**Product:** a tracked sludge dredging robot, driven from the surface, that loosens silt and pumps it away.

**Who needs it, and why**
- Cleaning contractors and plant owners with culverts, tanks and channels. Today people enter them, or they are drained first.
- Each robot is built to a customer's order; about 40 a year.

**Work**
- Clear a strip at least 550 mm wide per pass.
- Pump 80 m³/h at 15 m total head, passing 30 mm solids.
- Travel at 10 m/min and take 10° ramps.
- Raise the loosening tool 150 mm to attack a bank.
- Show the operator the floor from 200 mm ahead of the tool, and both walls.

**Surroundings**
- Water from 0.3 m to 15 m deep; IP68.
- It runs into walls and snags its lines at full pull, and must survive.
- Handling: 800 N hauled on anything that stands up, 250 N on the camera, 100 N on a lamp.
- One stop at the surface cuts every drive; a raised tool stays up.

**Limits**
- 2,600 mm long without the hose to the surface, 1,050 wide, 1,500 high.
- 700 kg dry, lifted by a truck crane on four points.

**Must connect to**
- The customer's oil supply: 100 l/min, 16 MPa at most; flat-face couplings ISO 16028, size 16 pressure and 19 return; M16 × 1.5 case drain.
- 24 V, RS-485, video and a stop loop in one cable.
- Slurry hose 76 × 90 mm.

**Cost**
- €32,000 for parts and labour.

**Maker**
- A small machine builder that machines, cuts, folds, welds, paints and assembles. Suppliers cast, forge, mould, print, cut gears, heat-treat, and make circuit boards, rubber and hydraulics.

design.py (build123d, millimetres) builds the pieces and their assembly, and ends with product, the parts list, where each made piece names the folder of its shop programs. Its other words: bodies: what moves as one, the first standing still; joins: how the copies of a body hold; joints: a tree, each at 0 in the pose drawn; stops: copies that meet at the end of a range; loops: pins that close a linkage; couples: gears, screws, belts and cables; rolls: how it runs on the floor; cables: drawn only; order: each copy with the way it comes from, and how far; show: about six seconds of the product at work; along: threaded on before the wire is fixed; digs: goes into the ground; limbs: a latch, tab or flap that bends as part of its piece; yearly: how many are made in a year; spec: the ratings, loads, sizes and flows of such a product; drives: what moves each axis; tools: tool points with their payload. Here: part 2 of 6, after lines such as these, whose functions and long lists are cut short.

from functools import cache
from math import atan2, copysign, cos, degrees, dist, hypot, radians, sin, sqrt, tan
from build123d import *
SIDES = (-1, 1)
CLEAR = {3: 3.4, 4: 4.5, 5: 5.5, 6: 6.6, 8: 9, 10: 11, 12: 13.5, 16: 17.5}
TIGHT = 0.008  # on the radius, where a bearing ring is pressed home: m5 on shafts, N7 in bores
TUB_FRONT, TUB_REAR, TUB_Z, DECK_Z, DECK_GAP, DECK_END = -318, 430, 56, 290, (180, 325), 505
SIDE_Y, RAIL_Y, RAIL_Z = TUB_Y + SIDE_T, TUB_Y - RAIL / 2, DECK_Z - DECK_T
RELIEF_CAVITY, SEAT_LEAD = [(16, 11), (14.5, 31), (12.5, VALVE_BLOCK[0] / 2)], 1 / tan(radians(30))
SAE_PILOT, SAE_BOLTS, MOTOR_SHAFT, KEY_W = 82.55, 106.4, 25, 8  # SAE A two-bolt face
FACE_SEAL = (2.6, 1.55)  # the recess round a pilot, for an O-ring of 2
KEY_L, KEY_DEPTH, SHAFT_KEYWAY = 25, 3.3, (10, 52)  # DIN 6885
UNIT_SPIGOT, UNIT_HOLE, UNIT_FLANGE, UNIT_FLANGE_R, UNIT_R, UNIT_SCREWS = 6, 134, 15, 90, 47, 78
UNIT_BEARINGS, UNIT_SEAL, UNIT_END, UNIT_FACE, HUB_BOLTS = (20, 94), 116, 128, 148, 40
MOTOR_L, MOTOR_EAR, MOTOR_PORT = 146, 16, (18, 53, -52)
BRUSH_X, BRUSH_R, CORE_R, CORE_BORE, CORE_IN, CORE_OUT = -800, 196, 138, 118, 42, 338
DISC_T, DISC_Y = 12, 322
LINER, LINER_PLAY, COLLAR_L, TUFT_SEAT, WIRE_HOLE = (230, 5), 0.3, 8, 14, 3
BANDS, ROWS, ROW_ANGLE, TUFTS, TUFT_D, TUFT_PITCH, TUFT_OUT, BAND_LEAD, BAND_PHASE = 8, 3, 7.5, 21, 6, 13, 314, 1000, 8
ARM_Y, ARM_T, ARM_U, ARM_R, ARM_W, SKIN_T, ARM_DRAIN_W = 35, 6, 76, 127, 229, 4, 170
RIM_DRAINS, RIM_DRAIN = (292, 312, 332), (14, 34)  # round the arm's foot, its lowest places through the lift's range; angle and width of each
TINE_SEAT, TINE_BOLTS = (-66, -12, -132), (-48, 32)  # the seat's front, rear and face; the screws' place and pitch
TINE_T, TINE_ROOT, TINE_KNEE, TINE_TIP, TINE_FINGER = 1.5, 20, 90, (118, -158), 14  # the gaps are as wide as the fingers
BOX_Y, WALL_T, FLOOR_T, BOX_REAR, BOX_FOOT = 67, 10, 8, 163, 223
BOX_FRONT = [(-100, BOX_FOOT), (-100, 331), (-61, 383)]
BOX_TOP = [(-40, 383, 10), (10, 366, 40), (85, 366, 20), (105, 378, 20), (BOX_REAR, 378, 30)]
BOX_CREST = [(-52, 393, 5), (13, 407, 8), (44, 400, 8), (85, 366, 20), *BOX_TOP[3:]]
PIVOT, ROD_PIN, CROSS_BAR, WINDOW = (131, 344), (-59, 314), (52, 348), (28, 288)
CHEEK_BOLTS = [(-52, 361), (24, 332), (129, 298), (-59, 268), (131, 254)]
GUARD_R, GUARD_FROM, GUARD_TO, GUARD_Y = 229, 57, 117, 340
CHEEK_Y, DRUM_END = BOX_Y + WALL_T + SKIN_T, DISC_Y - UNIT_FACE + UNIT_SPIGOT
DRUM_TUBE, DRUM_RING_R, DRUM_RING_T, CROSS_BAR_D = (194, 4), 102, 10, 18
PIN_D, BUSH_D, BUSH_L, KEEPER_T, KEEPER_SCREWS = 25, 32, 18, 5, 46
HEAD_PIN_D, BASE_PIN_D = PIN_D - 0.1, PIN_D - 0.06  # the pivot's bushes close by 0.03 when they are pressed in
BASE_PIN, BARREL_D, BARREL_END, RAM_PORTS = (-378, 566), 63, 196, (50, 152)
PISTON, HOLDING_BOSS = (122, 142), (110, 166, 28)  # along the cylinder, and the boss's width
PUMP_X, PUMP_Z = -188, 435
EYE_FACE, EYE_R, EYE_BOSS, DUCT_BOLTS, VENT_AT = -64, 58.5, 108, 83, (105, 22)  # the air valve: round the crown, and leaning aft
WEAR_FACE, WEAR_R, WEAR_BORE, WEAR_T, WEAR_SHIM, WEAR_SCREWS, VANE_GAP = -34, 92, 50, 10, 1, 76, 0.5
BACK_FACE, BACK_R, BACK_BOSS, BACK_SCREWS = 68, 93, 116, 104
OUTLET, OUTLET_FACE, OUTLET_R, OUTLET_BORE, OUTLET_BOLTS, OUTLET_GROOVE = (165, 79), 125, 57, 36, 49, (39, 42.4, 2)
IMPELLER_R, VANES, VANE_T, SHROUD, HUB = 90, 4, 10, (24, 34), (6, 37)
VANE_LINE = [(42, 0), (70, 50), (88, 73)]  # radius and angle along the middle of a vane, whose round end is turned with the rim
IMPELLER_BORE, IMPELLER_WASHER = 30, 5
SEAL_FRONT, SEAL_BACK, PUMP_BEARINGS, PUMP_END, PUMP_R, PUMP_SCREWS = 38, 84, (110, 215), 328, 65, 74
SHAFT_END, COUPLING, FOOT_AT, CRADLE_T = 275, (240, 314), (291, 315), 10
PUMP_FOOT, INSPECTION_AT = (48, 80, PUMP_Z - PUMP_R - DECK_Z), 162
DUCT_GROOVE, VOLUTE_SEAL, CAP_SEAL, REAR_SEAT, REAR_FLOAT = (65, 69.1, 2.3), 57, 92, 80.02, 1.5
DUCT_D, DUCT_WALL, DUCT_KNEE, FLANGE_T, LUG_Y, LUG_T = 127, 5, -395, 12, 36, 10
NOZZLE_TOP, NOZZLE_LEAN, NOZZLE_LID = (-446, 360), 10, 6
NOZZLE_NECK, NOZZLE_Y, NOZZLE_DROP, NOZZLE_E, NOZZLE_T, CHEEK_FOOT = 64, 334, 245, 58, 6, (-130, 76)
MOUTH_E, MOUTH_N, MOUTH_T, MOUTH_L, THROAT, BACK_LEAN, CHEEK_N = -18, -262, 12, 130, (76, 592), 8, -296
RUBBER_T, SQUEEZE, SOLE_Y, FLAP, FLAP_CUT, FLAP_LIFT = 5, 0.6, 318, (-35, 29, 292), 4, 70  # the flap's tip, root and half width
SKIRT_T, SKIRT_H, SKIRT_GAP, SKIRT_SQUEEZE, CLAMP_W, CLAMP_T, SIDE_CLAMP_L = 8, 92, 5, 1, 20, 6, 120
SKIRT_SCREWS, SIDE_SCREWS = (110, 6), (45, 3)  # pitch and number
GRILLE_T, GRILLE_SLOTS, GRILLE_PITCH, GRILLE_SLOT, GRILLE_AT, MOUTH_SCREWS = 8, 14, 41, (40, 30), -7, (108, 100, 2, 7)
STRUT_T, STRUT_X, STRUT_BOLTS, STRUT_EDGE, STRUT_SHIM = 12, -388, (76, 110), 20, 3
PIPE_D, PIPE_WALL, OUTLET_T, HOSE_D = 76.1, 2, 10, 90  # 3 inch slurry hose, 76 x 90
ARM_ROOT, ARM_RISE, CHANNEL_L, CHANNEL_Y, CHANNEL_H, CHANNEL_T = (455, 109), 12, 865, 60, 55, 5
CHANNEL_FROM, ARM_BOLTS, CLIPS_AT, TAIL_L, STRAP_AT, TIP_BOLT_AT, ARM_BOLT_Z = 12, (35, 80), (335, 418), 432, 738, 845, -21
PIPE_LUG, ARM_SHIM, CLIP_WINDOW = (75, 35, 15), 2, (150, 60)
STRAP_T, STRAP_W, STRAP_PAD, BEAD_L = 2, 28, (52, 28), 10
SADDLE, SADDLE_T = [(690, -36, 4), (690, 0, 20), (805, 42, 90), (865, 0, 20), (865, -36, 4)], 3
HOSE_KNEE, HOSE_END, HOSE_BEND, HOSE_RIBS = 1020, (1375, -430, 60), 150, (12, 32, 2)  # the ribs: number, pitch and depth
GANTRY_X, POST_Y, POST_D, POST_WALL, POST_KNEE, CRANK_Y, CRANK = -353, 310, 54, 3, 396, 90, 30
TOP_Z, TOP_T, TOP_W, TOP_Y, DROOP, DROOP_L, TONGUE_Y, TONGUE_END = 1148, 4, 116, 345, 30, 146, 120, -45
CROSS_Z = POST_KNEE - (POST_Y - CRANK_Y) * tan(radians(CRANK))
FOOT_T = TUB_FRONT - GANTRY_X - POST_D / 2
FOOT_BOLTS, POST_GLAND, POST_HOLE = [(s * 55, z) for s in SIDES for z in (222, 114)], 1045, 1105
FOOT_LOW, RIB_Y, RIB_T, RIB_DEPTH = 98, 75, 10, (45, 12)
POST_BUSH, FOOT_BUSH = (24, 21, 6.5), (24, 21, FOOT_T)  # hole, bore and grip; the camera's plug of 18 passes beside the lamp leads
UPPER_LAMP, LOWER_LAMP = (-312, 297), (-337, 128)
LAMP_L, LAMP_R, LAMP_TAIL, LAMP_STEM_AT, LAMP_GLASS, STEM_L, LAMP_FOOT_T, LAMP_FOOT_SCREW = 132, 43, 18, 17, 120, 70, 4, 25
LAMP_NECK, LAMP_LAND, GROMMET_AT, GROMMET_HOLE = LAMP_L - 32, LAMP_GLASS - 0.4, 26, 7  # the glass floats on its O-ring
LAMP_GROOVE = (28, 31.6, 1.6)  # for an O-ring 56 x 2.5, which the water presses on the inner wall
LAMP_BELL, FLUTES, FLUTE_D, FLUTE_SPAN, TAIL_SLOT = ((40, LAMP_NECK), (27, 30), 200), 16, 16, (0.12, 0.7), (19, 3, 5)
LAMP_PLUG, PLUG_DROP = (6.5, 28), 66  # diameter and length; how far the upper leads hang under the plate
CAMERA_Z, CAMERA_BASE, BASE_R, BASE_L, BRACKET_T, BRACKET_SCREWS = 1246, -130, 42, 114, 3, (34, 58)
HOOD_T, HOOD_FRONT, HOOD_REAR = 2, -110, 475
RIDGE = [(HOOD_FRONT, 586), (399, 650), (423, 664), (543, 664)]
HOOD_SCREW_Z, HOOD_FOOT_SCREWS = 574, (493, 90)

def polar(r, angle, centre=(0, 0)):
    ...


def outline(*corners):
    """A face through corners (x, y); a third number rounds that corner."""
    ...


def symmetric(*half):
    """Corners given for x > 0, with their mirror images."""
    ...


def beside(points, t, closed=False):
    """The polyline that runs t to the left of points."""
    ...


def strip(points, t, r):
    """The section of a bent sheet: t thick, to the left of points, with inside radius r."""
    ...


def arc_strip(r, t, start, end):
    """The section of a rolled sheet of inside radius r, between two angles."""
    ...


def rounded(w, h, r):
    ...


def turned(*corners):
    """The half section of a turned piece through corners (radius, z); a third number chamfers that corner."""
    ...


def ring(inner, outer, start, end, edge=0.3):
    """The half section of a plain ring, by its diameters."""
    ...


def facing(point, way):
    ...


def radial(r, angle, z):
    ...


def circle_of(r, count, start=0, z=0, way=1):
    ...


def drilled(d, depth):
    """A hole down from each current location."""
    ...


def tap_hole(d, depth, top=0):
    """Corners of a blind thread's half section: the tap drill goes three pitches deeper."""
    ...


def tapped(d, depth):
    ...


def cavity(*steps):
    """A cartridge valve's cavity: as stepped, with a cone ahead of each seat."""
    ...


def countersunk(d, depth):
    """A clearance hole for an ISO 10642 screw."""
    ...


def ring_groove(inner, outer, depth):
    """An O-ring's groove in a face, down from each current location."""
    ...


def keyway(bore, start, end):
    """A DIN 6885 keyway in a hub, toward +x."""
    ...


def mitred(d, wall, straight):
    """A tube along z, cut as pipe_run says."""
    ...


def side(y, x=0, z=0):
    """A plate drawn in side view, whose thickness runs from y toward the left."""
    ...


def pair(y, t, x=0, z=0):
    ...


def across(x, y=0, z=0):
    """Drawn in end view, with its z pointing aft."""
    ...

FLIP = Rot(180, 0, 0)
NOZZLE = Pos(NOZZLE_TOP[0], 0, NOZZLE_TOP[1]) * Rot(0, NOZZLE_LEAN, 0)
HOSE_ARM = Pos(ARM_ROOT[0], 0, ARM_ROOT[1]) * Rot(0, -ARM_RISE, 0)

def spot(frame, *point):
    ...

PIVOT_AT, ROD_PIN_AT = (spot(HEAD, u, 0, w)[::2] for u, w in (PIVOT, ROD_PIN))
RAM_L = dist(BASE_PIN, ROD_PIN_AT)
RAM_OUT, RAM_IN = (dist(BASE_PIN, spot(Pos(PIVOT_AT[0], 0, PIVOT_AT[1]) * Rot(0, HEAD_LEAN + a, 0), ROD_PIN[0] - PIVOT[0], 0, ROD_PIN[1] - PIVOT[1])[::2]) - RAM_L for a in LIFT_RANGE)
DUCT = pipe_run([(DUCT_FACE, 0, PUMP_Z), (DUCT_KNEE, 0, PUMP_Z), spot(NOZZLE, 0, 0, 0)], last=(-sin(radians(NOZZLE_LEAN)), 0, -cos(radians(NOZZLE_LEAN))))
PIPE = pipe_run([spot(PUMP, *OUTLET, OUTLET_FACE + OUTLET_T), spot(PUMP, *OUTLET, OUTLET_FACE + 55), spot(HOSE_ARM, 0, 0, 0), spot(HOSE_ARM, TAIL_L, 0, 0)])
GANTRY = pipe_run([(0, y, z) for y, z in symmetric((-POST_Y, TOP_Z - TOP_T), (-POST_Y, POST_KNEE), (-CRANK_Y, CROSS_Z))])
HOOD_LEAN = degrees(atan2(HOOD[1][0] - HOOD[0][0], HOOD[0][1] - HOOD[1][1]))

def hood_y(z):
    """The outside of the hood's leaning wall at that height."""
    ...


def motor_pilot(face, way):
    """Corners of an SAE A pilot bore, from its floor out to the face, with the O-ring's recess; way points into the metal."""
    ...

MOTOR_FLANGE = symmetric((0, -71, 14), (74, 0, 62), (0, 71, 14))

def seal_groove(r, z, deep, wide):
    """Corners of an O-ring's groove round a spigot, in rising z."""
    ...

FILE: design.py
def impeller_casting(stock=0):
    """Four vanes, swept back at 25 degrees, run out to the rim of their shroud; the passages take 30 mm solids."""
    r, tips, over = IMPELLER_R + stock, WEAR_FACE + VANE_GAP - stock, VANE_LINE[-1][0] + 2 * VANE_T
    with BuildPart() as wheel:
        with BuildSketch(Plane.XY.offset(SHROUD[0])):
            with BuildLine():
                sweep_back = ThreePointArc(*(polar(*point) for point in VANE_LINE))
            with PolarLocations(0, VANES):
                SlotArc(sweep_back, VANE_T + 2)
        extrude(amount=tips - SHROUD[0], taper=1.5)
        revolve(turned((0, HUB[0] - stock), (24, HUB[0] - stock), (26, SHROUD[0]), (over, SHROUD[0]), (over, SHROUD[1] + stock), (30 + 2 * stock, SHROUD[1] + stock, 1.5), (30 + stock / 2, HUB[1] + stock), (0, HUB[1] + stock)))
        fillet(wheel.faces().filter_by_position(Axis.Z, SHROUD[0] - 0.01, SHROUD[0] + 0.01).filter_by(Plane.XY)[0].inner_wires().edges(), 3)
        revolve(turned((r - stock / 2, tips - 1), (over + 1, tips - 1), (over + 1, SHROUD[1] + stock), (r - stock / 6, SHROUD[1] + stock), (r, SHROUD[0])), mode=Mode.SUBTRACT)
    return wheel.part


def make_impeller():
    with BuildPart() as wheel:
        add(impeller_casting())
        with Locations((0, 0, HUB[1])):
            drilled(IMPELLER_BORE, HUB[1] - HUB[0])
        keyway(IMPELLER_BORE, *HUB)
    return wheel.part


def make_impeller_washer():
    with BuildPart() as washer:
        with BuildSketch():
            Circle(22)
            Circle(CLEAR[12] / 2, mode=Mode.SUBTRACT)
        extrude(amount=IMPELLER_WASHER)
    return washer.part


def make_seal_plate():
    """It holds the seat of the mechanical seal, and the oil chamber behind it."""
    r = BACK_R - 0.04
    with BuildPart() as plate:
        revolve(turned((21, SEAL_FRONT), (r, SEAL_FRONT, 2), *seal_groove(r, VOLUTE_SEAL, 2.76, 4.7), (r, BACK_FACE), (BACK_BOSS - 1, BACK_FACE, 0.5),
                       (BACK_BOSS - 1, SEAL_BACK, 0.5), (48, SEAL_BACK, 0.5), (48, 54), (28.96, 54, 1), (28.96, 44), (21, 44)))
        with Locations(*circle_of(BACK_SCREWS, 6, 0, SEAL_BACK)):
            drilled(CLEAR[8], SEAL_BACK - BACK_FACE)
        with Locations(*circle_of(PUMP_SCREWS, 4, 45, SEAL_BACK)):
            tapped(8, 18)
        with Locations(radial(BACK_BOSS - 1, 90, (BACK_FACE + SEAL_BACK) / 2)):
            drilled(10, 12)
            drilled(9, BACK_BOSS - 40)
    return plate.part


def make_bearing_cap():
    """It centres the housing on the seal plate, carries the lip seal and holds the 6310."""
    with BuildPart() as cap:
        end = PUMP_BEARINGS[0]
        revolve(turned((40, SEAL_BACK - 3), (47.97, SEAL_BACK - 3, 0.5), (47.97, SEAL_BACK), (54.97, SEAL_BACK, 0.5), *seal_groove(54.97, CAP_SEAL, 1.95, 3.3), (54.97, end, 0.5), (47, end), (47, end - 2),
                       (26, end - 2), (26, end - 5), (31, end - 5), (31, end - 13, 0.5), (40, end - 13)))
    return cap.part


INSPECTION_PORT = radial(PUMP_R, -90, INSPECTION_AT)


def make_pump_housing():
    """The 6310 locates the shaft; the 6307's outer ring slides in its G7 seat. Both are sealed, and a plug under the dry room between them shows a leak."""
    front, rear, (wide, deep) = PUMP_BEARINGS[0] + 27, PUMP_BEARINGS[1] + 21 + REAR_FLOAT, FACE_SEAL
    with BuildPart() as housing:
        revolve(turned((55, SEAL_BACK + deep, 1), (55 + wide, SEAL_BACK + deep), (55 + wide, SEAL_BACK), (83, SEAL_BACK, 1), (83, SEAL_BACK + 14, 1), (PUMP_R, SEAL_BACK + 14), (PUMP_R, PUMP_END, 1),
                       *motor_pilot(PUMP_END, -1)[::-1], (35, PUMP_END - 7), (35, rear), (REAR_SEAT / 2, rear), (REAR_SEAT / 2, rear - 28, 2), (49, rear - 28), (49, front), (55, front)))
        with Locations(*circle_of(PUMP_SCREWS, 4, 45, SEAL_BACK + 14)):
            drilled(CLEAR[8], 14)
        with Locations(*circle_of(SAE_BOLTS / 2, 2, 0, PUMP_END)):
            tapped(12, 22)
        with Locations(*(radial(PUMP_R, -90, z) for z in FOOT_AT)):
            tapped(10, 16)
        with Locations(INSPECTION_PORT):
            drilled(14, PUMP_R / 2)
    return housing.part


SHAFT_KEYS = [(IMPELLER_BORE / 2, (HUB[0] + HUB[1]) / 2), (MOTOR_SHAFT / 2, COUPLING[0] + 19)]  # radius and middle of each 8 x 7 x 25 key


def make_pump_shaft():
    a, b, nose = PUMP_BEARINGS[0], PUMP_BEARINGS[1], HUB[0] + 1
    with BuildPart() as shaft:
        revolve(turned(*((r, -z) for r, z in reversed(tap_hole(12, 24, -nose))), (IMPELLER_BORE / 2 - 0.01, nose, 0.5), (IMPELLER_BORE / 2 - 0.01, HUB[1]), (20.04, HUB[1], 1), (20.04, SEAL_BACK), (22.5, SEAL_BACK, 1),
                       (22.5, a - 1), (25 + TIGHT, a - 1, 1), (25 + TIGHT, a + 27), (30, a + 27), (30, a + 40), (22, a + 48), (22, b), (17.5 + TIGHT, b), (17.5 + TIGHT, COUPLING[0], 1),
                       (MOTOR_SHAFT / 2 - 0.01, COUPLING[0]), (MOTOR_SHAFT / 2 - 0.01, SHAFT_END, 1), (0, SHAFT_END)))
        for r, z in SHAFT_KEYS:
            with BuildSketch(Plane.YZ.offset(r - 4)):
                with Locations((0, z)):
                    SlotOverall(KEY_L, KEY_W, rotation=90)
            extrude(amount=5, mode=Mode.SUBTRACT)
    return shaft.part


def make_key():
    with BuildPart() as key:
        with BuildSketch(Plane.YZ):
            SlotOverall(KEY_L, KEY_W, rotation=90)
        extrude(amount=7)
    return key.part


COUPLING_SCREW = COUPLING[0] + 19  # it bears on the pump shaft; the motor's shaft slides in on its key


def make_coupling():
    with BuildPart() as sleeve:
        revolve(ring(MOTOR_SHAFT, 48, *COUPLING, 1))
        keyway(MOTOR_SHAFT, *COUPLING)
        with Locations(radial(24, 180, COUPLING_SCREW)):
            drilled(6, 14)
    return sleeve.part


PUMP_PORTS = [(-70, 24), (-105, 24), (-135, 10)]  # along the motor, and the hose: pressure, return, case drain


def make_pump_motor():
    """SAE A face at z = 0; its ports look down."""
    with BuildPart() as motor:
        with BuildSketch():
            add(outline(*MOTOR_FLANGE))
            with GridLocations(0, SAE_BOLTS, 1, 2):
                Circle(CLEAR[12] / 2, mode=Mode.SUBTRACT)
        extrude(amount=-MOTOR_EAR)
        with Locations((0, 0, -MOTOR_EAR)):
            add(Solid.extrude(rounded(110, 84, 22), (0, 0, -132)))
        revolve(turned((0, 0), (SAE_PILOT / 2, 0), (SAE_PILOT / 2, 6, 0.5), (0, 6)))
        for z, d in PUMP_PORTS:
            with Locations(facing((45, 20, z), (1, 0, 0))):
                Cylinder(d / 2 + 3, 25, align=(Align.CENTER, Align.CENTER, Align.MIN))
        with Locations((0, 0, 6)):
            drilled(MOTOR_SHAFT + 0.1, 60)
    return motor.part


def hood_screw(s, inset=0):
    """Where a hood screw passes the leaning wall, in the pump's frame."""
    way = Vector(s * cos(radians(HOOD_LEAN)), sin(radians(HOOD_LEAN)), 0)
    return facing(Vector(s * hood_y(HOOD_SCREW_Z), HOOD_SCREW_Z - PUMP_Z, SEAL_BACK + CRADLE_T / 2) - way * inset, way)


def make_pump_cradle():
    """It stands on the deck, carries the pump by the volute's screws, and holds the hood's front."""
    inside = HOOD_T / cos(radians(HOOD_LEAN))
    wall = [(hood_y(z) - inside, z - PUMP_Z, r) for z, r in ((PUMP_Z, 20), (RIDGE[0][1] - 3, 3))]
    with BuildPart() as cradle:
        with BuildSketch(Plane.XY.offset(SEAL_BACK)):
            add(outline(*symmetric((wall[0][0], DECK_Z - PUMP_Z), *wall)))
            Circle(85, mode=Mode.SUBTRACT)
            with PolarLocations(BACK_SCREWS, 6):
                Circle(CLEAR[8] / 2, mode=Mode.SUBTRACT)
        extrude(amount=CRADLE_T)
        with Locations(*(hood_screw(s, HOOD_T) for s in SIDES)):
            tapped(5, 12)
    return cradle.part


def make_pump_foot():
    with BuildPart() as foot:
        Box(*PUMP_FOOT)
        with GridLocations(FOOT_AT[1] - FOOT_AT[0], 0, 2, 1):
            Hole(CLEAR[10] / 2)
    return foot.part


# ---------------------------------------------------------------- discharge

def make_outlet_flange():
    with BuildPart() as flange:
        with BuildSketch():
            Circle(OUTLET_R + 1)
            Circle(OUTLET_BORE, mode=Mode.SUBTRACT)
            with PolarLocations(OUTLET_BOLTS, 4, 23):
                Circle(CLEAR[6] / 2, mode=Mode.SUBTRACT)
        extrude(amount=OUTLET_T)
    return flange.part


def make_pipe_stub():
    return mitred(PIPE_D, PIPE_WALL, PIPE[0])


def make_pipe_fall():
    return mitred(PIPE_D, PIPE_WALL, PIPE[1])


def make_pipe_tail():
    return mitred(PIPE_D, PIPE_WALL, PIPE[2])


def make_pipe_lug():
    """One is welded to each side of the tail, tacked in place. The arm's bolts enter it, so the chassis takes the hose's pull."""
    with BuildPart() as lug:
        with BuildSketch():
            with Locations((sum(ARM_BOLTS) / 2, -2)):
                Rectangle(*PIPE_LUG[:2], align=(Align.CENTER, Align.MAX))
            with Locations(*((x, ARM_BOLT_Z) for x in ARM_BOLTS)):
                Circle(10 / 2, mode=Mode.SUBTRACT)
        extrude(amount=PIPE_LUG[2])
    return lug.part


def make_hose_bead():
    """Welded on the tail, so that the hose can't pull off under its clips."""
    r = PIPE_D / 2
    with BuildPart() as bead:
        revolve(turned((r - PIPE_WALL, 0), (r + 1, 0), (r + 1, 4), (r - 0.5, BEAD_L), (r - PIPE_WALL, BEAD_L)))
    return bead.part


def make_hose():
    """In the hose arm's frame; it droops to the ground beyond the arm, and its spiral stands out in ribs where it bends."""
    start, (count, pitch, deep) = (CLIPS_AT[0] - 15, 0, 0), HOSE_RIBS
    with BuildPart() as hose:
        with BuildLine() as way:
            FilletPolyline(start, (HOSE_KNEE, 0, 0), spot(HOSE_ARM.inverse(), *HOSE_END), radius=HOSE_BEND)
        with BuildSketch(Plane.YZ.offset(start[0])):
            Circle(HOSE_D / 2)
            Circle(PIPE_D / 2, mode=Mode.SUBTRACT)
        sweep()
        line = way.wire()
        shares = [(CHANNEL_L - start[0] + (k + 1) * pitch) / line.length for k in range(count)]
        with Locations(*(facing(line @ share, line % share) for share in shares)):
            Torus(HOSE_D / 2 + 3 * deep, 4 * deep, mode=Mode.SUBTRACT)
    return hose.part


def make_hose_clip():
    with BuildPart() as clip:
        revolve(turned((HOSE_D / 2, -10), (HOSE_D / 2 + 1, -10), (HOSE_D / 2 + 1, 10), (HOSE_D / 2, 10)))
        with Locations((0, HOSE_D / 2 + 4.5, 0)):
            Box(30, 8, 16)
    return clip.part


CHANNEL_Z = -HOSE_D / 2 - CHANNEL_T


def make_hose_arm():
    """Origin on the hose's axis. The hose lies on its floor, which is open under the pipe's tail and the clips."""
    with BuildPart() as arm:
        section = strip([(-CHANNEL_Y, CHANNEL_Z + CHANNEL_H), (-CHANNEL_Y, CHANNEL_Z), (CHANNEL_Y, CHANNEL_Z), (CHANNEL_Y, CHANNEL_Z + CHANNEL_H)], CHANNEL_T, CHANNEL_T)
        extrude(Plane.YZ.offset(CHANNEL_FROM) * section, CHANNEL_L - CHANNEL_FROM)
        with BuildSketch(Plane.XZ):
            with Locations(*((x, ARM_BOLT_Z) for x in ARM_BOLTS)):
                Circle(CLEAR[10] / 2)
            with Locations((STRAP_AT, ARM_BOLT_Z), (TIP_BOLT_AT, ARM_BOLT_Z)):
                Circle(CLEAR[6] / 2)
        extrude(amount=CHANNEL_Y, both=True, mode=Mode.SUBTRACT)
        extrude(Pos(sum(CLIPS_AT) / 2, 0, CHANNEL_Z) * rounded(*CLIP_WINDOW, 15), CHANNEL_T, mode=Mode.SUBTRACT)
    return arm.part


def make_arm_shim():
    """It is chosen to fill the gap on either side of the arm's wall, so that the bolts strain neither lugs nor pipe."""
    with BuildPart() as shim:
        with BuildSketch():
            with Locations((sum(ARM_BOLTS) / 2, ARM_BOLT_Z)):
                RectangleRounded(PIPE_LUG[0], 30, 3)
            with Locations(*((x, ARM_BOLT_Z) for x in ARM_BOLTS)):
                Circle(CLEAR[10] / 2, mode=Mode.SUBTRACT)
        extrude(amount=ARM_SHIM)
    return shim.part


def make_saddle_cheek():
    """A pair of them keeps the hose in the arm's tip when the robot turns."""
    with BuildPart() as cheek:
        with BuildSketch():
            add(outline(*SADDLE))
            with Locations((STRAP_AT, ARM_BOLT_Z), (TIP_BOLT_AT, ARM_BOLT_Z)):
                Circle(CLEAR[6] / 2, mode=Mode.SUBTRACT)
        extrude(amount=SADDLE_T)
    return cheek.part


def make_hose_strap():
    """Each leg ends in a pad round its bolt."""
    top, low = HOSE_D / 2 - 0.5, ARM_BOLT_Z - STRAP_PAD[1] / 2
    with BuildPart() as strap:
        extrude(Plane.YZ * strip([(-CHANNEL_Y, low), (-CHANNEL_Y, top), (CHANNEL_Y, top), (CHANNEL_Y, low)], STRAP_T, 36), STRAP_W / 2, both=True)
        for place in pair(CHANNEL_Y, STRAP_T, 0, ARM_BOLT_Z):
            extrude(place * rounded(*STRAP_PAD, 4), STRAP_T)
        with Locations(side(0, 0, ARM_BOLT_Z)):
            Hole(CLEAR[6] / 2)
    return strap.part


def make_arm_lug():
    """Origin at the foot of the tub's rear wall."""
    holes = [(x - TUB_REAR, z - TUB_Z) for x, _, z in (spot(HOSE_ARM, x, 0, ARM_BOLT_Z) for x in ARM_BOLTS)]
    x, z = holes[1]
    with BuildPart() as lug:
        with BuildSketch():
            add(outline((0, 16), (x + 20, z - 20, 15), (x + 20, z + 20, 15), (0, 96)))
            with Locations(*holes):
                Circle(CLEAR[10] / 2, mode=Mode.SUBTRACT)
        extrude(amount=LUG_T)
    return lug.part


# ---------------------------------------------------------------- suction duct and nozzle

def make_duct_flange():
    with BuildPart() as flange:
        with BuildSketch():
            Circle(97)
            Circle(DUCT_D / 2 - DUCT_WALL, mode=Mode.SUBTRACT)
            with PolarLocations(DUCT_BOLTS, 4, 45):
                Circle(CLEAR[10] / 2, mode=Mode.SUBTRACT)
        extrude(amount=FLANGE_T)
    return flange.part


def make_duct_neck():
    return mitred(DUCT_D, DUCT_WALL, DUCT[0])


def make_duct_leg():
    return mitred(DUCT_D, DUCT_WALL, DUCT[1])


def keeper_holes(pin):
    return [(pin[0], pin[1] + s * KEEPER_SCREWS / 2) for s in SIDES]


def make_duct_lug():
    """Origin at the duct's knee. It carries the head's pivot and the cylinder's base."""
    (bx, bz), (px, pz) = ((x - DUCT_KNEE, z - PUMP_Z) for x, z in (BASE_PIN, PIVOT_AT))
    leg = Vector(NOZZLE_TOP[0] - DUCT_KNEE, NOZZLE_TOP[1] - PUMP_Z).normalized() * 75
    seat = beside([(leg.X, leg.Y), (0, 0), (75, 0)], sqrt((DUCT_D / 2) ** 2 - LUG_Y ** 2))
    with BuildPart() as lug:
        with BuildSketch():
            add(outline(*seat, (bx + 32, bz + 35, 32), (bx - 34, bz + 35, 32), (bx - 40, bz - 45, 30), (px + 27, pz + 33, 40), (px - 33, pz + 33, 31), (px - 33, pz - 33, 31)))
            with Locations((bx, bz)):
                Circle(PIN_D / 2, mode=Mode.SUBTRACT)
            with Locations(*keeper_holes((bx, bz))):
                Circle(6 / 2, mode=Mode.SUBTRACT)
            with Locations((px, pz)):
                Circle(21.2, mode=Mode.SUBTRACT)
        extrude(amount=LUG_T)
    return lug.part


def pivot_section(bore=BUSH_D):
    end = BOX_Y - 2.3
    lead_in = 0.5 + (BUSH_D - bore) / 2
    return turned((bore / 2, -end, lead_in), (21, -end, 0.5), (21, end, 0.5), (bore / 2, end, lead_in))


def make_pivot_tube():
    """It is reamed for its bushes after it is welded into the lugs."""
    with BuildPart() as tube:
        revolve(pivot_section())
    return tube.part


def make_pivot_bush():
    r = BUSH_D / 2 + 0.02
    with BuildPart() as bush:
        revolve(turned((PIN_D / 2, 2, 0.5), (20, 2, 0.3), (20, 0), (r, 0), (r, -BUSH_L, 0.5), (PIN_D / 2, -BUSH_L, 0.5)))
    return bush.part


def pin_section(d, half):
    r = d / 2
    return turned((0, -half), (r, -half, 1), (r, half, 1), (0, half))


def make_head_pin():
    """Hardened and ground: the rod's pin bears the tracks' whole push when the brushes meet a wall."""
    with BuildPart() as pin:
        revolve(pin_section(HEAD_PIN_D, CHEEK_Y - 0.2))
    return pin.part


def make_base_pin():
    with BuildPart() as pin:
        revolve(pin_section(BASE_PIN_D, LUG_Y + LUG_T - 0.2))
    return pin.part


def make_keeper():
    with BuildPart() as keeper:
        with BuildSketch():
            SlotCenterToCenter(KEEPER_SCREWS, 24, rotation=90)
            with Locations(*keeper_holes((0, 0))):
                Circle(CLEAR[6] / 2, mode=Mode.SUBTRACT)
        extrude(amount=KEEPER_T)
    return keeper.part


FLARE = (NOZZLE_Y - NOZZLE_NECK, NOZZLE_DROP - NOZZLE_LID)
NOZZLE_FRONT = (-NOZZLE_E - 9, -94)  # the front edge of the flare, at its top and its foot
NOZZLE_SEAM, NOZZLE_BACK = (-14, -8), NOZZLE_E + 9


def nozzle_floor(e, gap):
    """n of what lies so high over the ground."""
    return (gap - NOZZLE_TOP[1] + e * sin(radians(NOZZLE_LEAN))) / cos(radians(NOZZLE_LEAN))


SIDE_TOP = [(NOZZLE_FRONT[1], -NOZZLE_DROP), (NOZZLE_BACK, -NOZZLE_DROP)]
SIDE_FOOT = [(e, nozzle_floor(e, SKIRT_GAP)) for e in CHEEK_FOOT]
SKIRT_Y, SOLE_N, SIDE_SCREW_N = NOZZLE_Y - SKIRT_T - 0.5, MOUTH_N - MOUTH_T, (MOUTH_N - MOUTH_T + CHEEK_N) / 2
SKIRT_SEATS = [Rot(0, 0, 90 - 90 * s) * across(MOUTH_L / 2, 0, MOUTH_T / 2) for s in SIDES]  # on the rim's front and rear edge


def side_corners(n, r):
    """The front and the rear corner (e, n) of the nozzle's side at that height."""
    return [(a + (b - a) * (n - top) / (foot - top), n, r) for (a, top), (b, foot) in zip(SIDE_TOP, SIDE_FOOT)]


def in_row(pitch, count, x=0, y=0):
    return [Pos(x + (k - (count - 1) / 2) * pitch, y) for k in range(count)]


def nozzle_wall(lean):
    """A wall that leans by so much, from its top edge down to the rim."""
    knee, foot = ((NOZZLE_LID + n) / cos(radians(lean)) for n in (-NOZZLE_DROP, MOUTH_N))
    with BuildPart() as wall:
        extrude(outline(*symmetric((NOZZLE_Y, foot + NOZZLE_T * tan(radians(lean))), (NOZZLE_Y, knee), (NOZZLE_NECK, 0))), NOZZLE_T)
    return wall.part


def make_nozzle_top():
    with BuildPart() as top:
        with BuildSketch():
            Rectangle(2 * NOZZLE_E + 24, 2 * NOZZLE_NECK)
            Circle(NOZZLE_E - 1, mode=Mode.SUBTRACT)
        extrude(amount=-NOZZLE_LID)
    return top.part


def make_nozzle_front():
    return nozzle_wall(0)


def make_nozzle_back():
    """It leans in to the throat, so that the flow stays fast."""
    return nozzle_wall(BACK_LEAN)


def make_nozzle_rim():
    with BuildPart() as rim:
        with BuildSketch():
            Rectangle(MOUTH_L, 2 * NOZZLE_Y)
            RectangleRounded(*THROAT, 3, mode=Mode.SUBTRACT)
            with GridLocations(*MOUTH_SCREWS):
                Circle(6 / 2, mode=Mode.SUBTRACT)
        extrude(amount=MOUTH_T)
        with Locations(*SKIRT_SEATS), Locations(*in_row(*SKIRT_SCREWS)):
            tapped(6, 15)
    return rim.part


def make_nozzle_skirt():
    """A flat strip, hung from the rim's edge; origin on its row of screws. The rear one skims the floor, the front one leaves 30 open toward the brushes, and both fold over what they meet."""
    with BuildPart() as skirt:
        with BuildSketch():
            with Locations((0, (CLAMP_W - SKIRT_H) / 2)):
                RectangleRounded(2 * SKIRT_Y, SKIRT_H, 3)
            with Locations(*in_row(*SKIRT_SCREWS)):
                Circle(CLEAR[6] / 2, mode=Mode.SUBTRACT)
        extrude(amount=SKIRT_T)
    return skirt.part


def make_side_skirt():
    """A flat strip inside a cheek, which carries its outline on to the floor."""
    front, rear = side_corners(SOLE_N - 0.5, 3)
    with BuildPart() as skirt:
        with BuildSketch():
            add(outline(front, *((*corner, 4) for corner in SIDE_FOOT), rear))
            with Locations(*in_row(*SIDE_SCREWS, MOUTH_E, SIDE_SCREW_N)):
                Circle(CLEAR[6] / 2, mode=Mode.SUBTRACT)
        extrude(amount=SKIRT_T)
    return skirt.part


def clamp_bar(length, screws):
    with BuildPart() as bar:
        extrude(rounded(length, CLAMP_W, 3), CLAMP_T)
        with Locations((0, 0, CLAMP_T)), Locations(*in_row(*screws)):
            countersunk(6, CLAMP_T)
    return bar.part


def make_skirt_bar():
    return clamp_bar(2 * SKIRT_Y - 10, SKIRT_SCREWS)


def make_side_bar():
    return clamp_bar(SIDE_CLAMP_L, SIDE_SCREWS)


def mouth_plate():
    """What lies inside the skirt."""
    return rounded(MOUTH_L - 2, 2 * SOLE_Y, 6)


def make_foot_valve():
    """A flap, cut free on three sides, lies on the grille and keeps duct, pump and hose full."""
    (tip, root, y), cut = FLAP, FLAP_CUT
    with BuildPart() as valve:
        with BuildSketch():
            add(mouth_plate())
            half = [(root, y + cut, 1), (tip - cut, y + cut, 3 + cut), (tip - cut, -y - cut, 3 + cut), (root, -y - cut, 1)]
            add(outline(*half, (root, -y, 1), (tip, -y, 3), (tip, y, 3), (root, y, 1)), mode=Mode.SUBTRACT)
            with GridLocations(*MOUTH_SCREWS):
                Circle(CLEAR[6] / 2, mode=Mode.SUBTRACT)
        extrude(amount=-RUBBER_T)
    return valve.part


def make_nozzle_grille():
    """The nozzle's sole and the foot valve's seat; z points down. Its slots pass 30 mm solids, at 1.5 m/s."""
    with BuildPart() as grille:
        with BuildSketch():
            add(mouth_plate())
            with Locations((GRILLE_AT, 0)), GridLocations(0, GRILLE_PITCH, 1, GRILLE_SLOTS):
                RectangleRounded(*GRILLE_SLOT, 6, mode=Mode.SUBTRACT)
        extrude(amount=GRILLE_T)
        with Locations((0, 0, GRILLE_T)), GridLocations(*MOUTH_SCREWS):
            countersunk(6, GRILLE_T)
    return grille.part


def make_nozzle_strut():
    """Drawn in side view, where it stands. It arches over the rear skirt, and leads a knock on the nozzle into the chassis, past the pump."""
    back = lambda n: NOZZLE_E + NOZZLE_T / cos(radians(BACK_LEAN)) + (n + NOZZLE_LID) * tan(radians(BACK_LEAN))
    edge, over = MOUTH_E + MOUTH_L / 2 - 1, MOUTH_N + 8
    seat = [(back(n), n) for n in (MOUTH_N + 70, MOUTH_N + 5)] + [(back(MOUTH_N) + 5, MOUTH_N), (edge, MOUTH_N)]
    arch = [(*spot(NOZZLE, e, 0, over)[::2], r) for e, r in ((edge, 2), (edge + SKIRT_T + CLAMP_T + 10, 10))]
    end, low, high = STRUT_X + STRUT_EDGE, STRUT_BOLTS[0] - STRUT_EDGE, STRUT_BOLTS[1] + STRUT_EDGE
    with BuildPart() as strut:
        with BuildSketch():
            add(outline(*(spot(NOZZLE, e, 0, n)[::2] for e, n in seat), *arch, (STRUT_X - STRUT_EDGE, low, 10), (end, low, 12), (end, high, 12)))
            with Locations(*((STRUT_X, z) for z in STRUT_BOLTS)):
                Circle(12 / 2, mode=Mode.SUBTRACT)
        extrude(amount=STRUT_T)
    return strut.part


def make_strut_shim():
    """It is chosen, with the duct bolted to the pump, to fill the gap between strut and chassis; origin on the lower bolt."""
    span = STRUT_BOLTS[1] - STRUT_BOLTS[0]
    with BuildPart() as shim:
        with BuildSketch():
            with Locations((0, span / 2)):
                RectangleRounded(2 * STRUT_EDGE - 6, span + 2 * STRUT_EDGE - 6, 8)
            with Locations((0, 0), (0, span)):
                Circle(CLEAR[12] / 2, mode=Mode.SUBTRACT)
        extrude(amount=STRUT_SHIM)
    return shim.part


def make_front_flare():
    """x runs aft, y down the slope."""
    with BuildPart() as flare:
        extrude(outline((NOZZLE_FRONT[0], 0), (NOZZLE_SEAM[0], 0), (NOZZLE_SEAM[1], hypot(*FLARE)), (NOZZLE_FRONT[1], hypot(*FLARE))), NOZZLE_T)
    return flare.part


def make_rear_flare():
    with BuildPart() as flare:
        extrude(outline((NOZZLE_SEAM[0], 0), (NOZZLE_BACK, 0), (NOZZLE_BACK, hypot(*FLARE)), (NOZZLE_SEAM[1], hypot(*FLARE))), NOZZLE_T)
    return flare.part


def make_nozzle_cheek():
    with BuildPart() as cheek:
        with BuildSketch():
            add(outline(SIDE_TOP[0], *side_corners(CHEEK_N, 10), SIDE_TOP[1]))
            with Locations(*in_row(*SIDE_SCREWS, MOUTH_E, SIDE_SCREW_N)):
                Circle(6 / 2, mode=Mode.SUBTRACT)
        extrude(amount=NOZZLE_T)
    return cheek.part


# ---------------------------------------------------------------- head

ARM_RIM = ARM_R - 3 - SKIN_T
ARM_NECK = degrees(atan2(sqrt(ARM_RIM ** 2 - (ARM_U - 3 - SKIN_T) ** 2), ARM_U - 3 - SKIN_T))


def make_arm_plate():
    """Its hole is the motor drum's bore, so that the drum drains into the arm."""
    with BuildPart() as plate:
        with BuildSketch():
            Circle(ARM_R)
            Rectangle(2 * ARM_U, ARM_W, align=(Align.CENTER, Align.MIN))
            Circle(DRUM_TUBE[0] / 2 - DRUM_TUBE[1], mode=Mode.SUBTRACT)
        extrude(amount=ARM_T)
    return plate.part


def make_arm_rim():
    """Arm and drums empty through its three openings at any lift, and are hosed out from the window above."""
    angle, wide = RIM_DRAIN
    with BuildPart() as rim:
        extrude(arc_strip(ARM_RIM, SKIN_T, 180 - ARM_NECK + 2.5, 360 + ARM_NECK - 2.5), ARM_Y - ARM_T, both=True)
        extrude([arc_strip(ARM_RIM - 1, SKIN_T + 2, at - angle / 2, at + angle / 2) for at in RIM_DRAINS], wide / 2, both=True, mode=Mode.SUBTRACT)
    return rim.part


def make_arm_wall():
    with BuildPart() as wall:
        with BuildSketch():
            Rectangle(2 * (ARM_Y - ARM_T), ARM_W - ARM_RIM * sin(radians(ARM_NECK - 2.5)), align=(Align.CENTER, Align.MAX))
            with Locations((0, ARM_DRAIN_W - ARM_W)):
                Circle(4, mode=Mode.SUBTRACT)
        extrude(amount=SKIN_T)
    return wall.part


TINE_HOLES = [Pos(TINE_BOLTS[0], s * TINE_BOLTS[1] / 2, TINE_SEAT[2]) * FLIP for s in SIDES]


def make_tine_seat():
    """It saddles the arm's rim, ahead of the drains."""
    front, rear, face = TINE_SEAT
    with BuildPart() as seat:
        with BuildSketch(Plane.XZ):
            add(outline((front, face), (rear, face), (rear, -100), (front, -100)))
            Circle(ARM_RIM + SKIN_T, mode=Mode.SUBTRACT)
        extrude(amount=ARM_Y - ARM_T - 1, both=True)
        with Locations(*TINE_HOLES):
            drilled(8, 20)
    return seat.part


def make_tine():
    """Three sprung fingers, folded and then hardened, rake the floor between the brushes. They trail, and bend over what they meet."""
    front, low = TINE_SEAT[0], TINE_SEAT[2] - TINE_T
    with BuildPart() as tine:
        extrude(Plane.XZ * strip([(front, low), (TINE_KNEE, low), TINE_TIP], TINE_T, 6), ARM_Y, both=True)
        with BuildSketch(Plane.XY.offset(-200)):
            with Locations((TINE_ROOT + 60, 0)), GridLocations(0, 2 * TINE_FINGER, 1, 2):
                RectangleRounded(120, TINE_FINGER, 6)
        extrude(amount=100, mode=Mode.SUBTRACT)
        with Locations(*TINE_HOLES):
            Hole(CLEAR[8] / 2)
    return tine.part


def make_motor_drum():
    with BuildPart() as drum:
        with BuildSketch():
            Circle(DRUM_TUBE[0] / 2)
            Circle(DRUM_TUBE[0] / 2 - DRUM_TUBE[1], mode=Mode.SUBTRACT)
        extrude(amount=DRUM_END - DRUM_RING_T - ARM_Y)
    return drum.part


def make_drum_ring():
    with BuildPart() as plate:
        with BuildSketch():
            Circle(DRUM_RING_R)
            Circle(UNIT_HOLE / 2, mode=Mode.SUBTRACT)
            with PolarLocations(UNIT_SCREWS, 6, 30):
                Circle(10 / 2, mode=Mode.SUBTRACT)
        extrude(amount=DRUM_RING_T)
    return plate.part


def make_box_floor():
    with BuildPart() as floor:
        with BuildSketch():
            add(outline(*((u, s * BOX_Y) for u, s in ((BOX_FRONT[0][0], -1), (140, -1), (140, 1), (BOX_FRONT[0][0], 1)))))
            RectangleRounded(90, 44, 10, mode=Mode.SUBTRACT)
        extrude(amount=FLOOR_T)
    return floor.part


def box_openings(bolt, keeper_screw, pin):
    """Cuts what the box walls and the cheeks have in common, at those diameters."""
    for d, places in ((bolt, CHEEK_BOLTS), (keeper_screw, keeper_holes(PIVOT) + keeper_holes(ROD_PIN)), (pin, [PIVOT, ROD_PIN])):
        with Locations(*places):
            Circle(d / 2, mode=Mode.SUBTRACT)
    with Locations(WINDOW):
        RectangleRounded(86, 50, 8, mode=Mode.SUBTRACT)


def make_box_wall():
    with BuildPart() as wall:
        with BuildSketch():
            add(outline(BOX_FRONT[0], (BOX_REAR, BOX_FOOT, 15), *BOX_TOP[::-1], BOX_FRONT[2], (*BOX_FRONT[1], 6)))
            box_openings(10, 6, PIN_D)
        extrude(amount=WALL_T)
    return wall.part


def make_box_front():
    """The head box's front, with three arcs round a hole."""
    with BuildPart() as front:
        extrude(Plane.XZ * strip(BOX_FRONT, SKIN_T, 5), BOX_Y + WALL_T, both=True)
        with BuildSketch(Plane.YZ.offset(BOX_FRONT[0][0])):
            with Locations((0, 285)):
                Circle(8)
                for start, end in ((165, 215), (240, 300), (325, 375)):
                    add(arc_strip(39, 7, start, end))
        extrude(amount=-SKIN_T, mode=Mode.SUBTRACT)
    return front.part


def make_cross_bar():
    with BuildPart() as bar:
        Cylinder(CROSS_BAR_D / 2, 2 * BOX_Y)
    return bar.part


def make_rod_spacer():
    with BuildPart() as spacer:
        revolve(ring(PIN_D + 0.5, 34, 0, BOX_Y - 20.5, 0.5))
    return spacer.part


def cheek(top):
    """The head box's outer plate, which carries a guard."""
    rim = beside(BOX_FRONT, SKIN_T)
    with BuildPart() as plate:
        with BuildSketch():
            add(outline(polar(GUARD_R - 3, GUARD_TO), (0, 100), polar(GUARD_R - 3, GUARD_FROM), (BOX_REAR, BOX_FOOT, 15), *top[::-1], rim[2], (*rim[1], 9)))
            Circle(GUARD_R - 3, mode=Mode.SUBTRACT)
            box_openings(CLEAR[10], CLEAR[6], PIN_D + 1)
        extrude(amount=SKIN_T)
    return plate.part


def make_left_cheek():
    return cheek(BOX_TOP)


def make_right_cheek():
    """Its crest shields the brush hoses."""
    return cheek(BOX_CREST)


def make_guard():
    with BuildPart() as guard:
        extrude(arc_strip(GUARD_R, SKIN_T, GUARD_FROM, GUARD_TO), GUARD_Y - CHEEK_Y)
    return guard.part


HOLDING_PORT = across(HOLDING_BOSS[1], 0, -(BARREL_D + HOLDING_BOSS[2]) / 2 + 2)

def make_ram_barrel():
    """Origin on the base pin, x toward the rod's eye; 50 bore. Its two elbows, on the left, open beyond the piston's travel.
    The rod side's oil passes the holding valve, on the right, which a pilot tube from the other end opens."""
    r, cap, gland, (start, end, wide) = BARREL_D / 2, PISTON[0] + RAM_IN, PISTON[1] + RAM_OUT, HOLDING_BOSS
    with BuildPart() as barrel:
        body = turned((0, -24), (r, -24, 5), (r, BARREL_END, 2), (12.55, BARREL_END), (12.55, gland), (18, gland), (18, gland + 6), (25, gland + 6), (25, cap - 6), (18, cap - 6), (18, cap), (0, cap))
        revolve(Rot(90, 0, 0) * Rot(0, 90, 0) * body, Axis.X)
        Cylinder(19, 2 * LUG_Y - 0.6)
        with Locations(*((x, 0, r + 11) for x in RAM_PORTS)):
            Cylinder(8, 30)
        with Locations(*((x, 0, r + 22) for x in RAM_PORTS)):
            Box(18, 18, 14)
        with Locations(HOLDING_PORT):
            Box(wide, wide, end - start, align=(Align.CENTER, Align.CENTER, Align.MAX))
            cavity(*RELIEF_CAVITY)
        with Locations(across(RAM_PORTS[0], 0, -r - 1)):
            Cylinder(3, start - RAM_PORTS[0], align=(Align.CENTER, Align.CENTER, Align.MIN))
        with Locations(*((x, 0, r + 22) for x in RAM_PORTS)):
            drilled(5, r + 22 - 20)
        with Locations(facing((0, -r, r / 2), (0, -1, 0))):
            drilled(5, r)  # the eye's grease hole
        Hole(PIN_D / 2)
    return barrel.part


def make_ram_rod():
    with BuildPart() as rod:
        revolve(Rot(90, 0, 0) * Rot(0, 90, 0) * turned((0, PISTON[0]), (24.95, PISTON[0]), (24.95, PISTON[1]), (12.5, PISTON[1]), (12.5, RAM_L - 14), (0, RAM_L - 14)), Axis.X)
        with Locations((RAM_L, 0)):
            Cylinder(21, 40)
            Hole(PIN_D / 2)
    return rod.part


# ---------------------------------------------------------------- brushes

def tuft_places(hand):
    """(angle, z) of each tuft in one spiral band, in the order in which its wire runs; hand is 1 on the left."""
    places = []
    for row in range(ROWS):
        line = [(hand * (BAND_PHASE + (row - (ROWS - 1) / 2) * ROW_ANGLE - k * TUFT_PITCH * 360 / BAND_LEAD), TUFT_OUT - k * TUFT_PITCH) for k in range(TUFTS)]
        places += line[::-1] if row % 2 else line
    return places


def core_screws():
    return [radial(CORE_R, (k + 0.5) * 360 / BANDS, DISC_Y + DISC_T / 2) for k in range(BANDS)]


def core_section(collar=COLLAR_L):
    """A collar at the inner end bears on the liner; beyond it the bore leaves room for the tufts' wires."""
    r = LINER[0] / 2 + LINER_PLAY
    return turned((r, CORE_IN, 1), (CORE_R, CORE_IN, 1), (CORE_R, CORE_OUT, 1), (CORE_BORE, CORE_OUT, 1), (CORE_BORE, CORE_IN + collar), (r, CORE_IN + collar))


def tuft_hole():
    """The tuft's knot is drawn down on the drill's cone, by its wire, through the narrow hole under it."""
    floor = -TUFT_SEAT - (TUFT_D - WIRE_HOLE) / 2 / tan(radians(59))
    end = CORE_BORE - CORE_R - 1
    add(Solid.revolve(turned((0, 1), (TUFT_D / 2, 1), (TUFT_D / 2, -TUFT_SEAT), (WIRE_HOLE / 2, floor), (WIRE_HOLE / 2, end), (0, end)), 360, Axis.Z), mode=Mode.SUBTRACT)


def brush_core(hand):
    with BuildPart() as core:
        revolve(core_section())
        with Locations(*(radial(CORE_R, a + k * 360 / BANDS, z) for k in range(BANDS) for a, z in tuft_places(hand))):
            tuft_hole()
        with Locations(*core_screws()):
            countersunk(6, CORE_R - CORE_BORE + 1)
    return core.part


def make_left_core():
    return brush_core(1)


def make_right_core():
    return brush_core(-1)


def tuft_band(hand):
    """Nylon tufts, each drawn down on the step of its hole by a loop of one stainless wire that runs along the inside of the core."""
    places = tuft_places(hand)
    roots = [Vector(*polar(CORE_BORE - 1, a), z) for a, z in places]
    with BuildPart() as band:
        with BuildSketch(*(radial(CORE_R - TUFT_SEAT, a, z) for a, z in places)):
            RegularPolygon(TUFT_D / 2 - 0.02, 6)
        extrude(amount=BRUSH_R - CORE_R + TUFT_SEAT)
        with BuildSketch(*(radial(CORE_BORE - 2, a, z) for a, z in places)):
            Rectangle(1.8, 1.8)
        extrude(amount=CORE_R - TUFT_SEAT - CORE_BORE + 2)
        add([Solid.extrude(facing(a, b - a) * Face.make_rect(1, 1), b - a) for a, b in zip(roots, roots[1:])])
    return band.part


def make_left_tufts():
    return tuft_band(1)


def make_right_tufts():
    return tuft_band(-1)


def make_core_liner():
    """Welded to the end disc, it carries the core's inner end, so that the core's screws bear only the torque."""
    d, wall = LINER
    with BuildPart() as liner:
        with BuildSketch(Plane.XY.offset(CORE_IN)):
            Circle(d / 2)
            Circle(d / 2 - wall, mode=Mode.SUBTRACT)
        extrude(amount=DISC_Y - CORE_IN)
    return liner.part


def make_end_disc():
    with BuildPart() as disc:
        with BuildSketch(Plane.XY.offset(DISC_Y)):
            Circle(CORE_BORE - 0.2)
            Circle(20.1, mode=Mode.SUBTRACT)
            with PolarLocations(HUB_BOLTS, 6):
                Circle(CLEAR[12] / 2, mode=Mode.SUBTRACT)
        extrude(amount=DISC_T)
        with Locations(*(place * Pos(0, 0, CORE_BORE - CORE_R) for place in core_screws())):
            tapped(6, 12)
    return disc.part


# ---------------------------------------------------------------- gantry and lamps

def on_post(z, way):
    """A place on the left post's outer (-1) or inner (1) side, in the post's frame."""
    return GANTRY[0][0].inverse() * facing((0, way * POST_D / 2 - POST_Y, z), (0, way, 0))


def make_post():
    with BuildPart() as post:
        add(mitred(POST_D, POST_WALL, GANTRY[0]))
        with Locations(on_post(POST_GLAND, -1)):
            drilled(12, 8)
        with Locations(on_post(POST_HOLE, 1)):
            drilled(POST_BUSH[0], 12)
    return post.part


def make_crank():
    return mitred(POST_D, POST_WALL, GANTRY[1])


def make_cross_tube():
    with BuildPart() as tube:
        add(mitred(POST_D, POST_WALL, GANTRY[2]))
        with Locations(GANTRY[2][0].inverse() * facing((POST_D / 2, 0, CROSS_Z), (1, 0, 0))):
            drilled(FOOT_BUSH[0] + 1, 12)
    return tube.part


def make_gantry_foot():
    with BuildPart() as foot:
        with BuildSketch():
            add(outline(*symmetric((88, FOOT_LOW, 10), (88, RAIL_Z + 7, 4))))
            with Locations(*FOOT_BOLTS):
                Circle(CLEAR[10] / 2, mode=Mode.SUBTRACT)
            with Locations((0, CROSS_Z)):
                Circle(FOOT_BUSH[0] / 2, mode=Mode.SUBTRACT)
        extrude(amount=FOOT_T)
    return foot.part


def make_gantry_rib():
    """Drawn in side view, from the cross tube's axis. It stands on the foot and saddles the tube."""
    r, low, (deep, thin) = POST_D / 2, FOOT_LOW + 10 - CROSS_Z, RIB_DEPTH
    with BuildPart() as rib:
        with BuildSketch():
            add(outline((r, low), (r, -r / 2), (r - deep, -r / 2), (r - deep, -r - 8, 20), (r - thin, low, 3)))
            Circle(r, mode=Mode.SUBTRACT)
        extrude(amount=RIB_T)
    return rib.part


def lamp_seats():
    """The four lamp feet on the plate, x along the beam and z along the stem; the upper pair look aft."""
    upper = [Pos(UPPER_LAMP[0], s * UPPER_LAMP[1], TOP_Z) for s in SIDES]
    return upper + [Pos(LOWER_LAMP[0], s * TOP_Y, TOP_Z) * Rot(-s * DROOP, 0, 0) * Pos(0, s * LOWER_LAMP[1], -TOP_T) * Rot(0, 180, 0) for s in SIDES]


def grommet_seats():
    return [seat * Pos(0, -s * GROMMET_AT, 0) for s, seat in zip(SIDES, lamp_seats()[2:])]


def foot_screw(k):
    return Pos(-LAMP_FOOT_SCREW if k < 2 else LAMP_FOOT_SCREW, 0, 0)


BRACKET_X = CAMERA_BASE + sum(BRACKET_SCREWS) / 2
BRACKET_FEET = [(BRACKET_X + sx * 24, sy * 28) for sx in SIDES for sy in SIDES]


def make_lamp_plate():
    tip, back = polar(DROOP_L, -DROOP, (TOP_Y, TOP_Z)), GANTRY_X + TOP_W / 2
    with BuildPart() as plate:
        extrude(Plane.YZ.offset(GANTRY_X) * strip(symmetric(tip, (TOP_Y, TOP_Z)), TOP_T, 5), TOP_W / 2, both=True)
        fillet(plate.edges().filter_by(lambda e: abs(e.length - TOP_T) < 0.01 and abs(e.center().Y) > tip[0] - TOP_T), 10)
        extrude(Plane.YZ.offset(back + 6) * strip(symmetric((TONGUE_Y, TOP_Z - 28), (TONGUE_Y, TOP_Z)), TOP_T, 5), TONGUE_END - back - 6)
        with Locations((back + 3, 0, TOP_Z - TOP_T / 2)):
            Box(6, 2 * (TONGUE_Y - TOP_T - 5), TOP_T)
        for k, seat in enumerate(lamp_seats()):
            with Locations(seat):
                drilled(10.5, TOP_T)
                with Locations(foot_screw(k)):
                    drilled(4, TOP_T)
        with Locations(*grommet_seats()):
            drilled(GROMMET_HOLE, TOP_T)
        with Locations(*((x, y, TOP_Z) for x, y in BRACKET_FEET)):
            drilled(CLEAR[6], TOP_T)
    return plate.part


FLUTE_ENDS = [RadiusArc(*LAMP_BELL) @ share for share in FLUTE_SPAN]
FLUTE_WAY = (FLUTE_ENDS[0] - FLUTE_ENDS[1]).normalized()
FLUTE_AXIS = [Vector(p.X + FLUTE_WAY.Y * FLUTE_D / 2, 0, p.Y - FLUTE_WAY.X * FLUTE_D / 2) for p in FLUTE_ENDS]  # along a chord of the bell, so each flute runs out at both ends


def lamp_section():
    neck = LAMP_NECK
    with BuildSketch(Plane.XZ) as section:
        with BuildLine():
            Polyline(LAMP_BELL[1], (LAMP_TAIL, 30), (LAMP_TAIL, 1), (LAMP_TAIL - 1, 0), (11, 0), (11, 3), (0, 3), (0, 8), (5.5, 8), (5.5, 96), (26, 96), (26, LAMP_LAND),
                     (36, LAMP_LAND), (37, LAMP_LAND - 1), (37, neck + 3), (35.8, neck + 3), (35.8, neck), LAMP_BELL[0])
            RadiusArc(*LAMP_BELL)
        make_face()
    return section.sketch.face()


def make_lamp_body():
    """z along the beam, from the tail; M74 x 1.5 for the bezel."""
    with BuildPart() as body:
        revolve(lamp_section())
        with Locations((0, 0, LAMP_LAND)):
            ring_groove(*LAMP_GROOVE)
        way = FLUTE_AXIS[0] - FLUTE_AXIS[1]
        with PolarLocations(0, FLUTES):
            add(Solid.make_cylinder(FLUTE_D / 2, way.length + 6, Plane(FLUTE_AXIS[1] - way.normalized() * 3, x_dir=(0, 1, 0), z_dir=way)), mode=Mode.SUBTRACT)
        with BuildSketch():
            SlotOverall(*TAIL_SLOT[:2], rotation=90)
        extrude(amount=TAIL_SLOT[2], mode=Mode.SUBTRACT)
        with Locations(radial(LAMP_TAIL, -90, LAMP_STEM_AT)):
            drilled(10, LAMP_TAIL - 2)
    return body.part


def make_lamp_bezel():
    with BuildPart() as bezel:
        revolve(turned((37, LAMP_NECK, 0.5), (LAMP_R, LAMP_NECK, 1), (LAMP_R, LAMP_L, 1.5), (33, LAMP_L, 2), (33, LAMP_GLASS + 6), (35.2, LAMP_GLASS + 6), (35.2, LAMP_GLASS + 2), (37, LAMP_GLASS + 2)))
    return bezel.part


def make_lamp_stem():
    """Hollow for the lead, with M10 at both ends."""
    with BuildPart() as stem:
        revolve(turned((2.5, -18), (5, -18, 0.8), (5, -3), (3.9, -3), (3.9, 0), (7, 0, 0.3), (7, STEM_L, 0.3), (3.9, STEM_L), (3.9, STEM_L + 3), (5, STEM_L + 3), (5, STEM_L + 12.5, 0.8), (2.5, STEM_L + 12.5)))
    return stem.part


def make_lamp_plug():
    """A mated in-line plug, about its middle; it passes the stem's nut."""
    r, long = LAMP_PLUG[0] / 2, LAMP_PLUG[1]
    with BuildPart() as plug:
        revolve(turned((1.5, -long / 2), (r, -long / 2, 1), (r, -0.3), (r - 0.5, 0), (r, 0.3), (r, long / 2, 1), (1.5, long / 2)))
    return plug.part


def make_lamp_foot():
    with BuildPart() as foot:
        with BuildSketch():
            add(outline((-LAMP_FOOT_SCREW - 9, -14, 3), (13, -14, 3), (13, 14, 3), (-LAMP_FOOT_SCREW - 9, 14, 3)))
            Circle(10.5 / 2, mode=Mode.SUBTRACT)
            with Locations((-LAMP_FOOT_SCREW, 0)):
                Circle(CLEAR[4] / 2, mode=Mode.SUBTRACT)
        extrude(amount=LAMP_FOOT_T)
    return foot.part


def make_disc(d, t):
    with BuildPart() as disc:
        revolve(turned((0, 0), (d / 2, 0, 0.3), (d / 2, t, 0.3), (0, t)))
    return disc.part


def make_led_module():
    with BuildPart() as module:
        revolve(turned((0, 0), (25, 0), (25, 4), (10, 4), (24, 20), (22, 20), (8, 6), (0, 6)))
    return module.part


# ---------------------------------------------------------------- camera

def make_camera_bracket():
    # One of a pair whose feet meet: a U of this depth would hit the brake's punch
    y, high = BASE_R + BRACKET_T, CAMERA_Z - TOP_Z
    with BuildPart() as bracket:
        extrude(Plane.YZ * strip([(0, 0), (y, 0), (y, high + 17)], BRACKET_T, 4), 36, both=True)
        with BuildSketch(Plane.XZ):
            add(outline(*symmetric((35, -1), (35, 10), (21, high + 16, 19))))
            with Locations(*((CAMERA_BASE + z - BRACKET_X, high) for z in BRACKET_SCREWS)):
                Circle(CLEAR[6] / 2, mode=Mode.SUBTRACT)
        extrude(amount=y + 1, both=True, mode=Mode.INTERSECT)
        with Locations(*((x - BRACKET_X, y, BRACKET_T) for x, y in BRACKET_FEET if y > 0)):
            drilled(CLEAR[6], BRACKET_T)
    return bracket.part
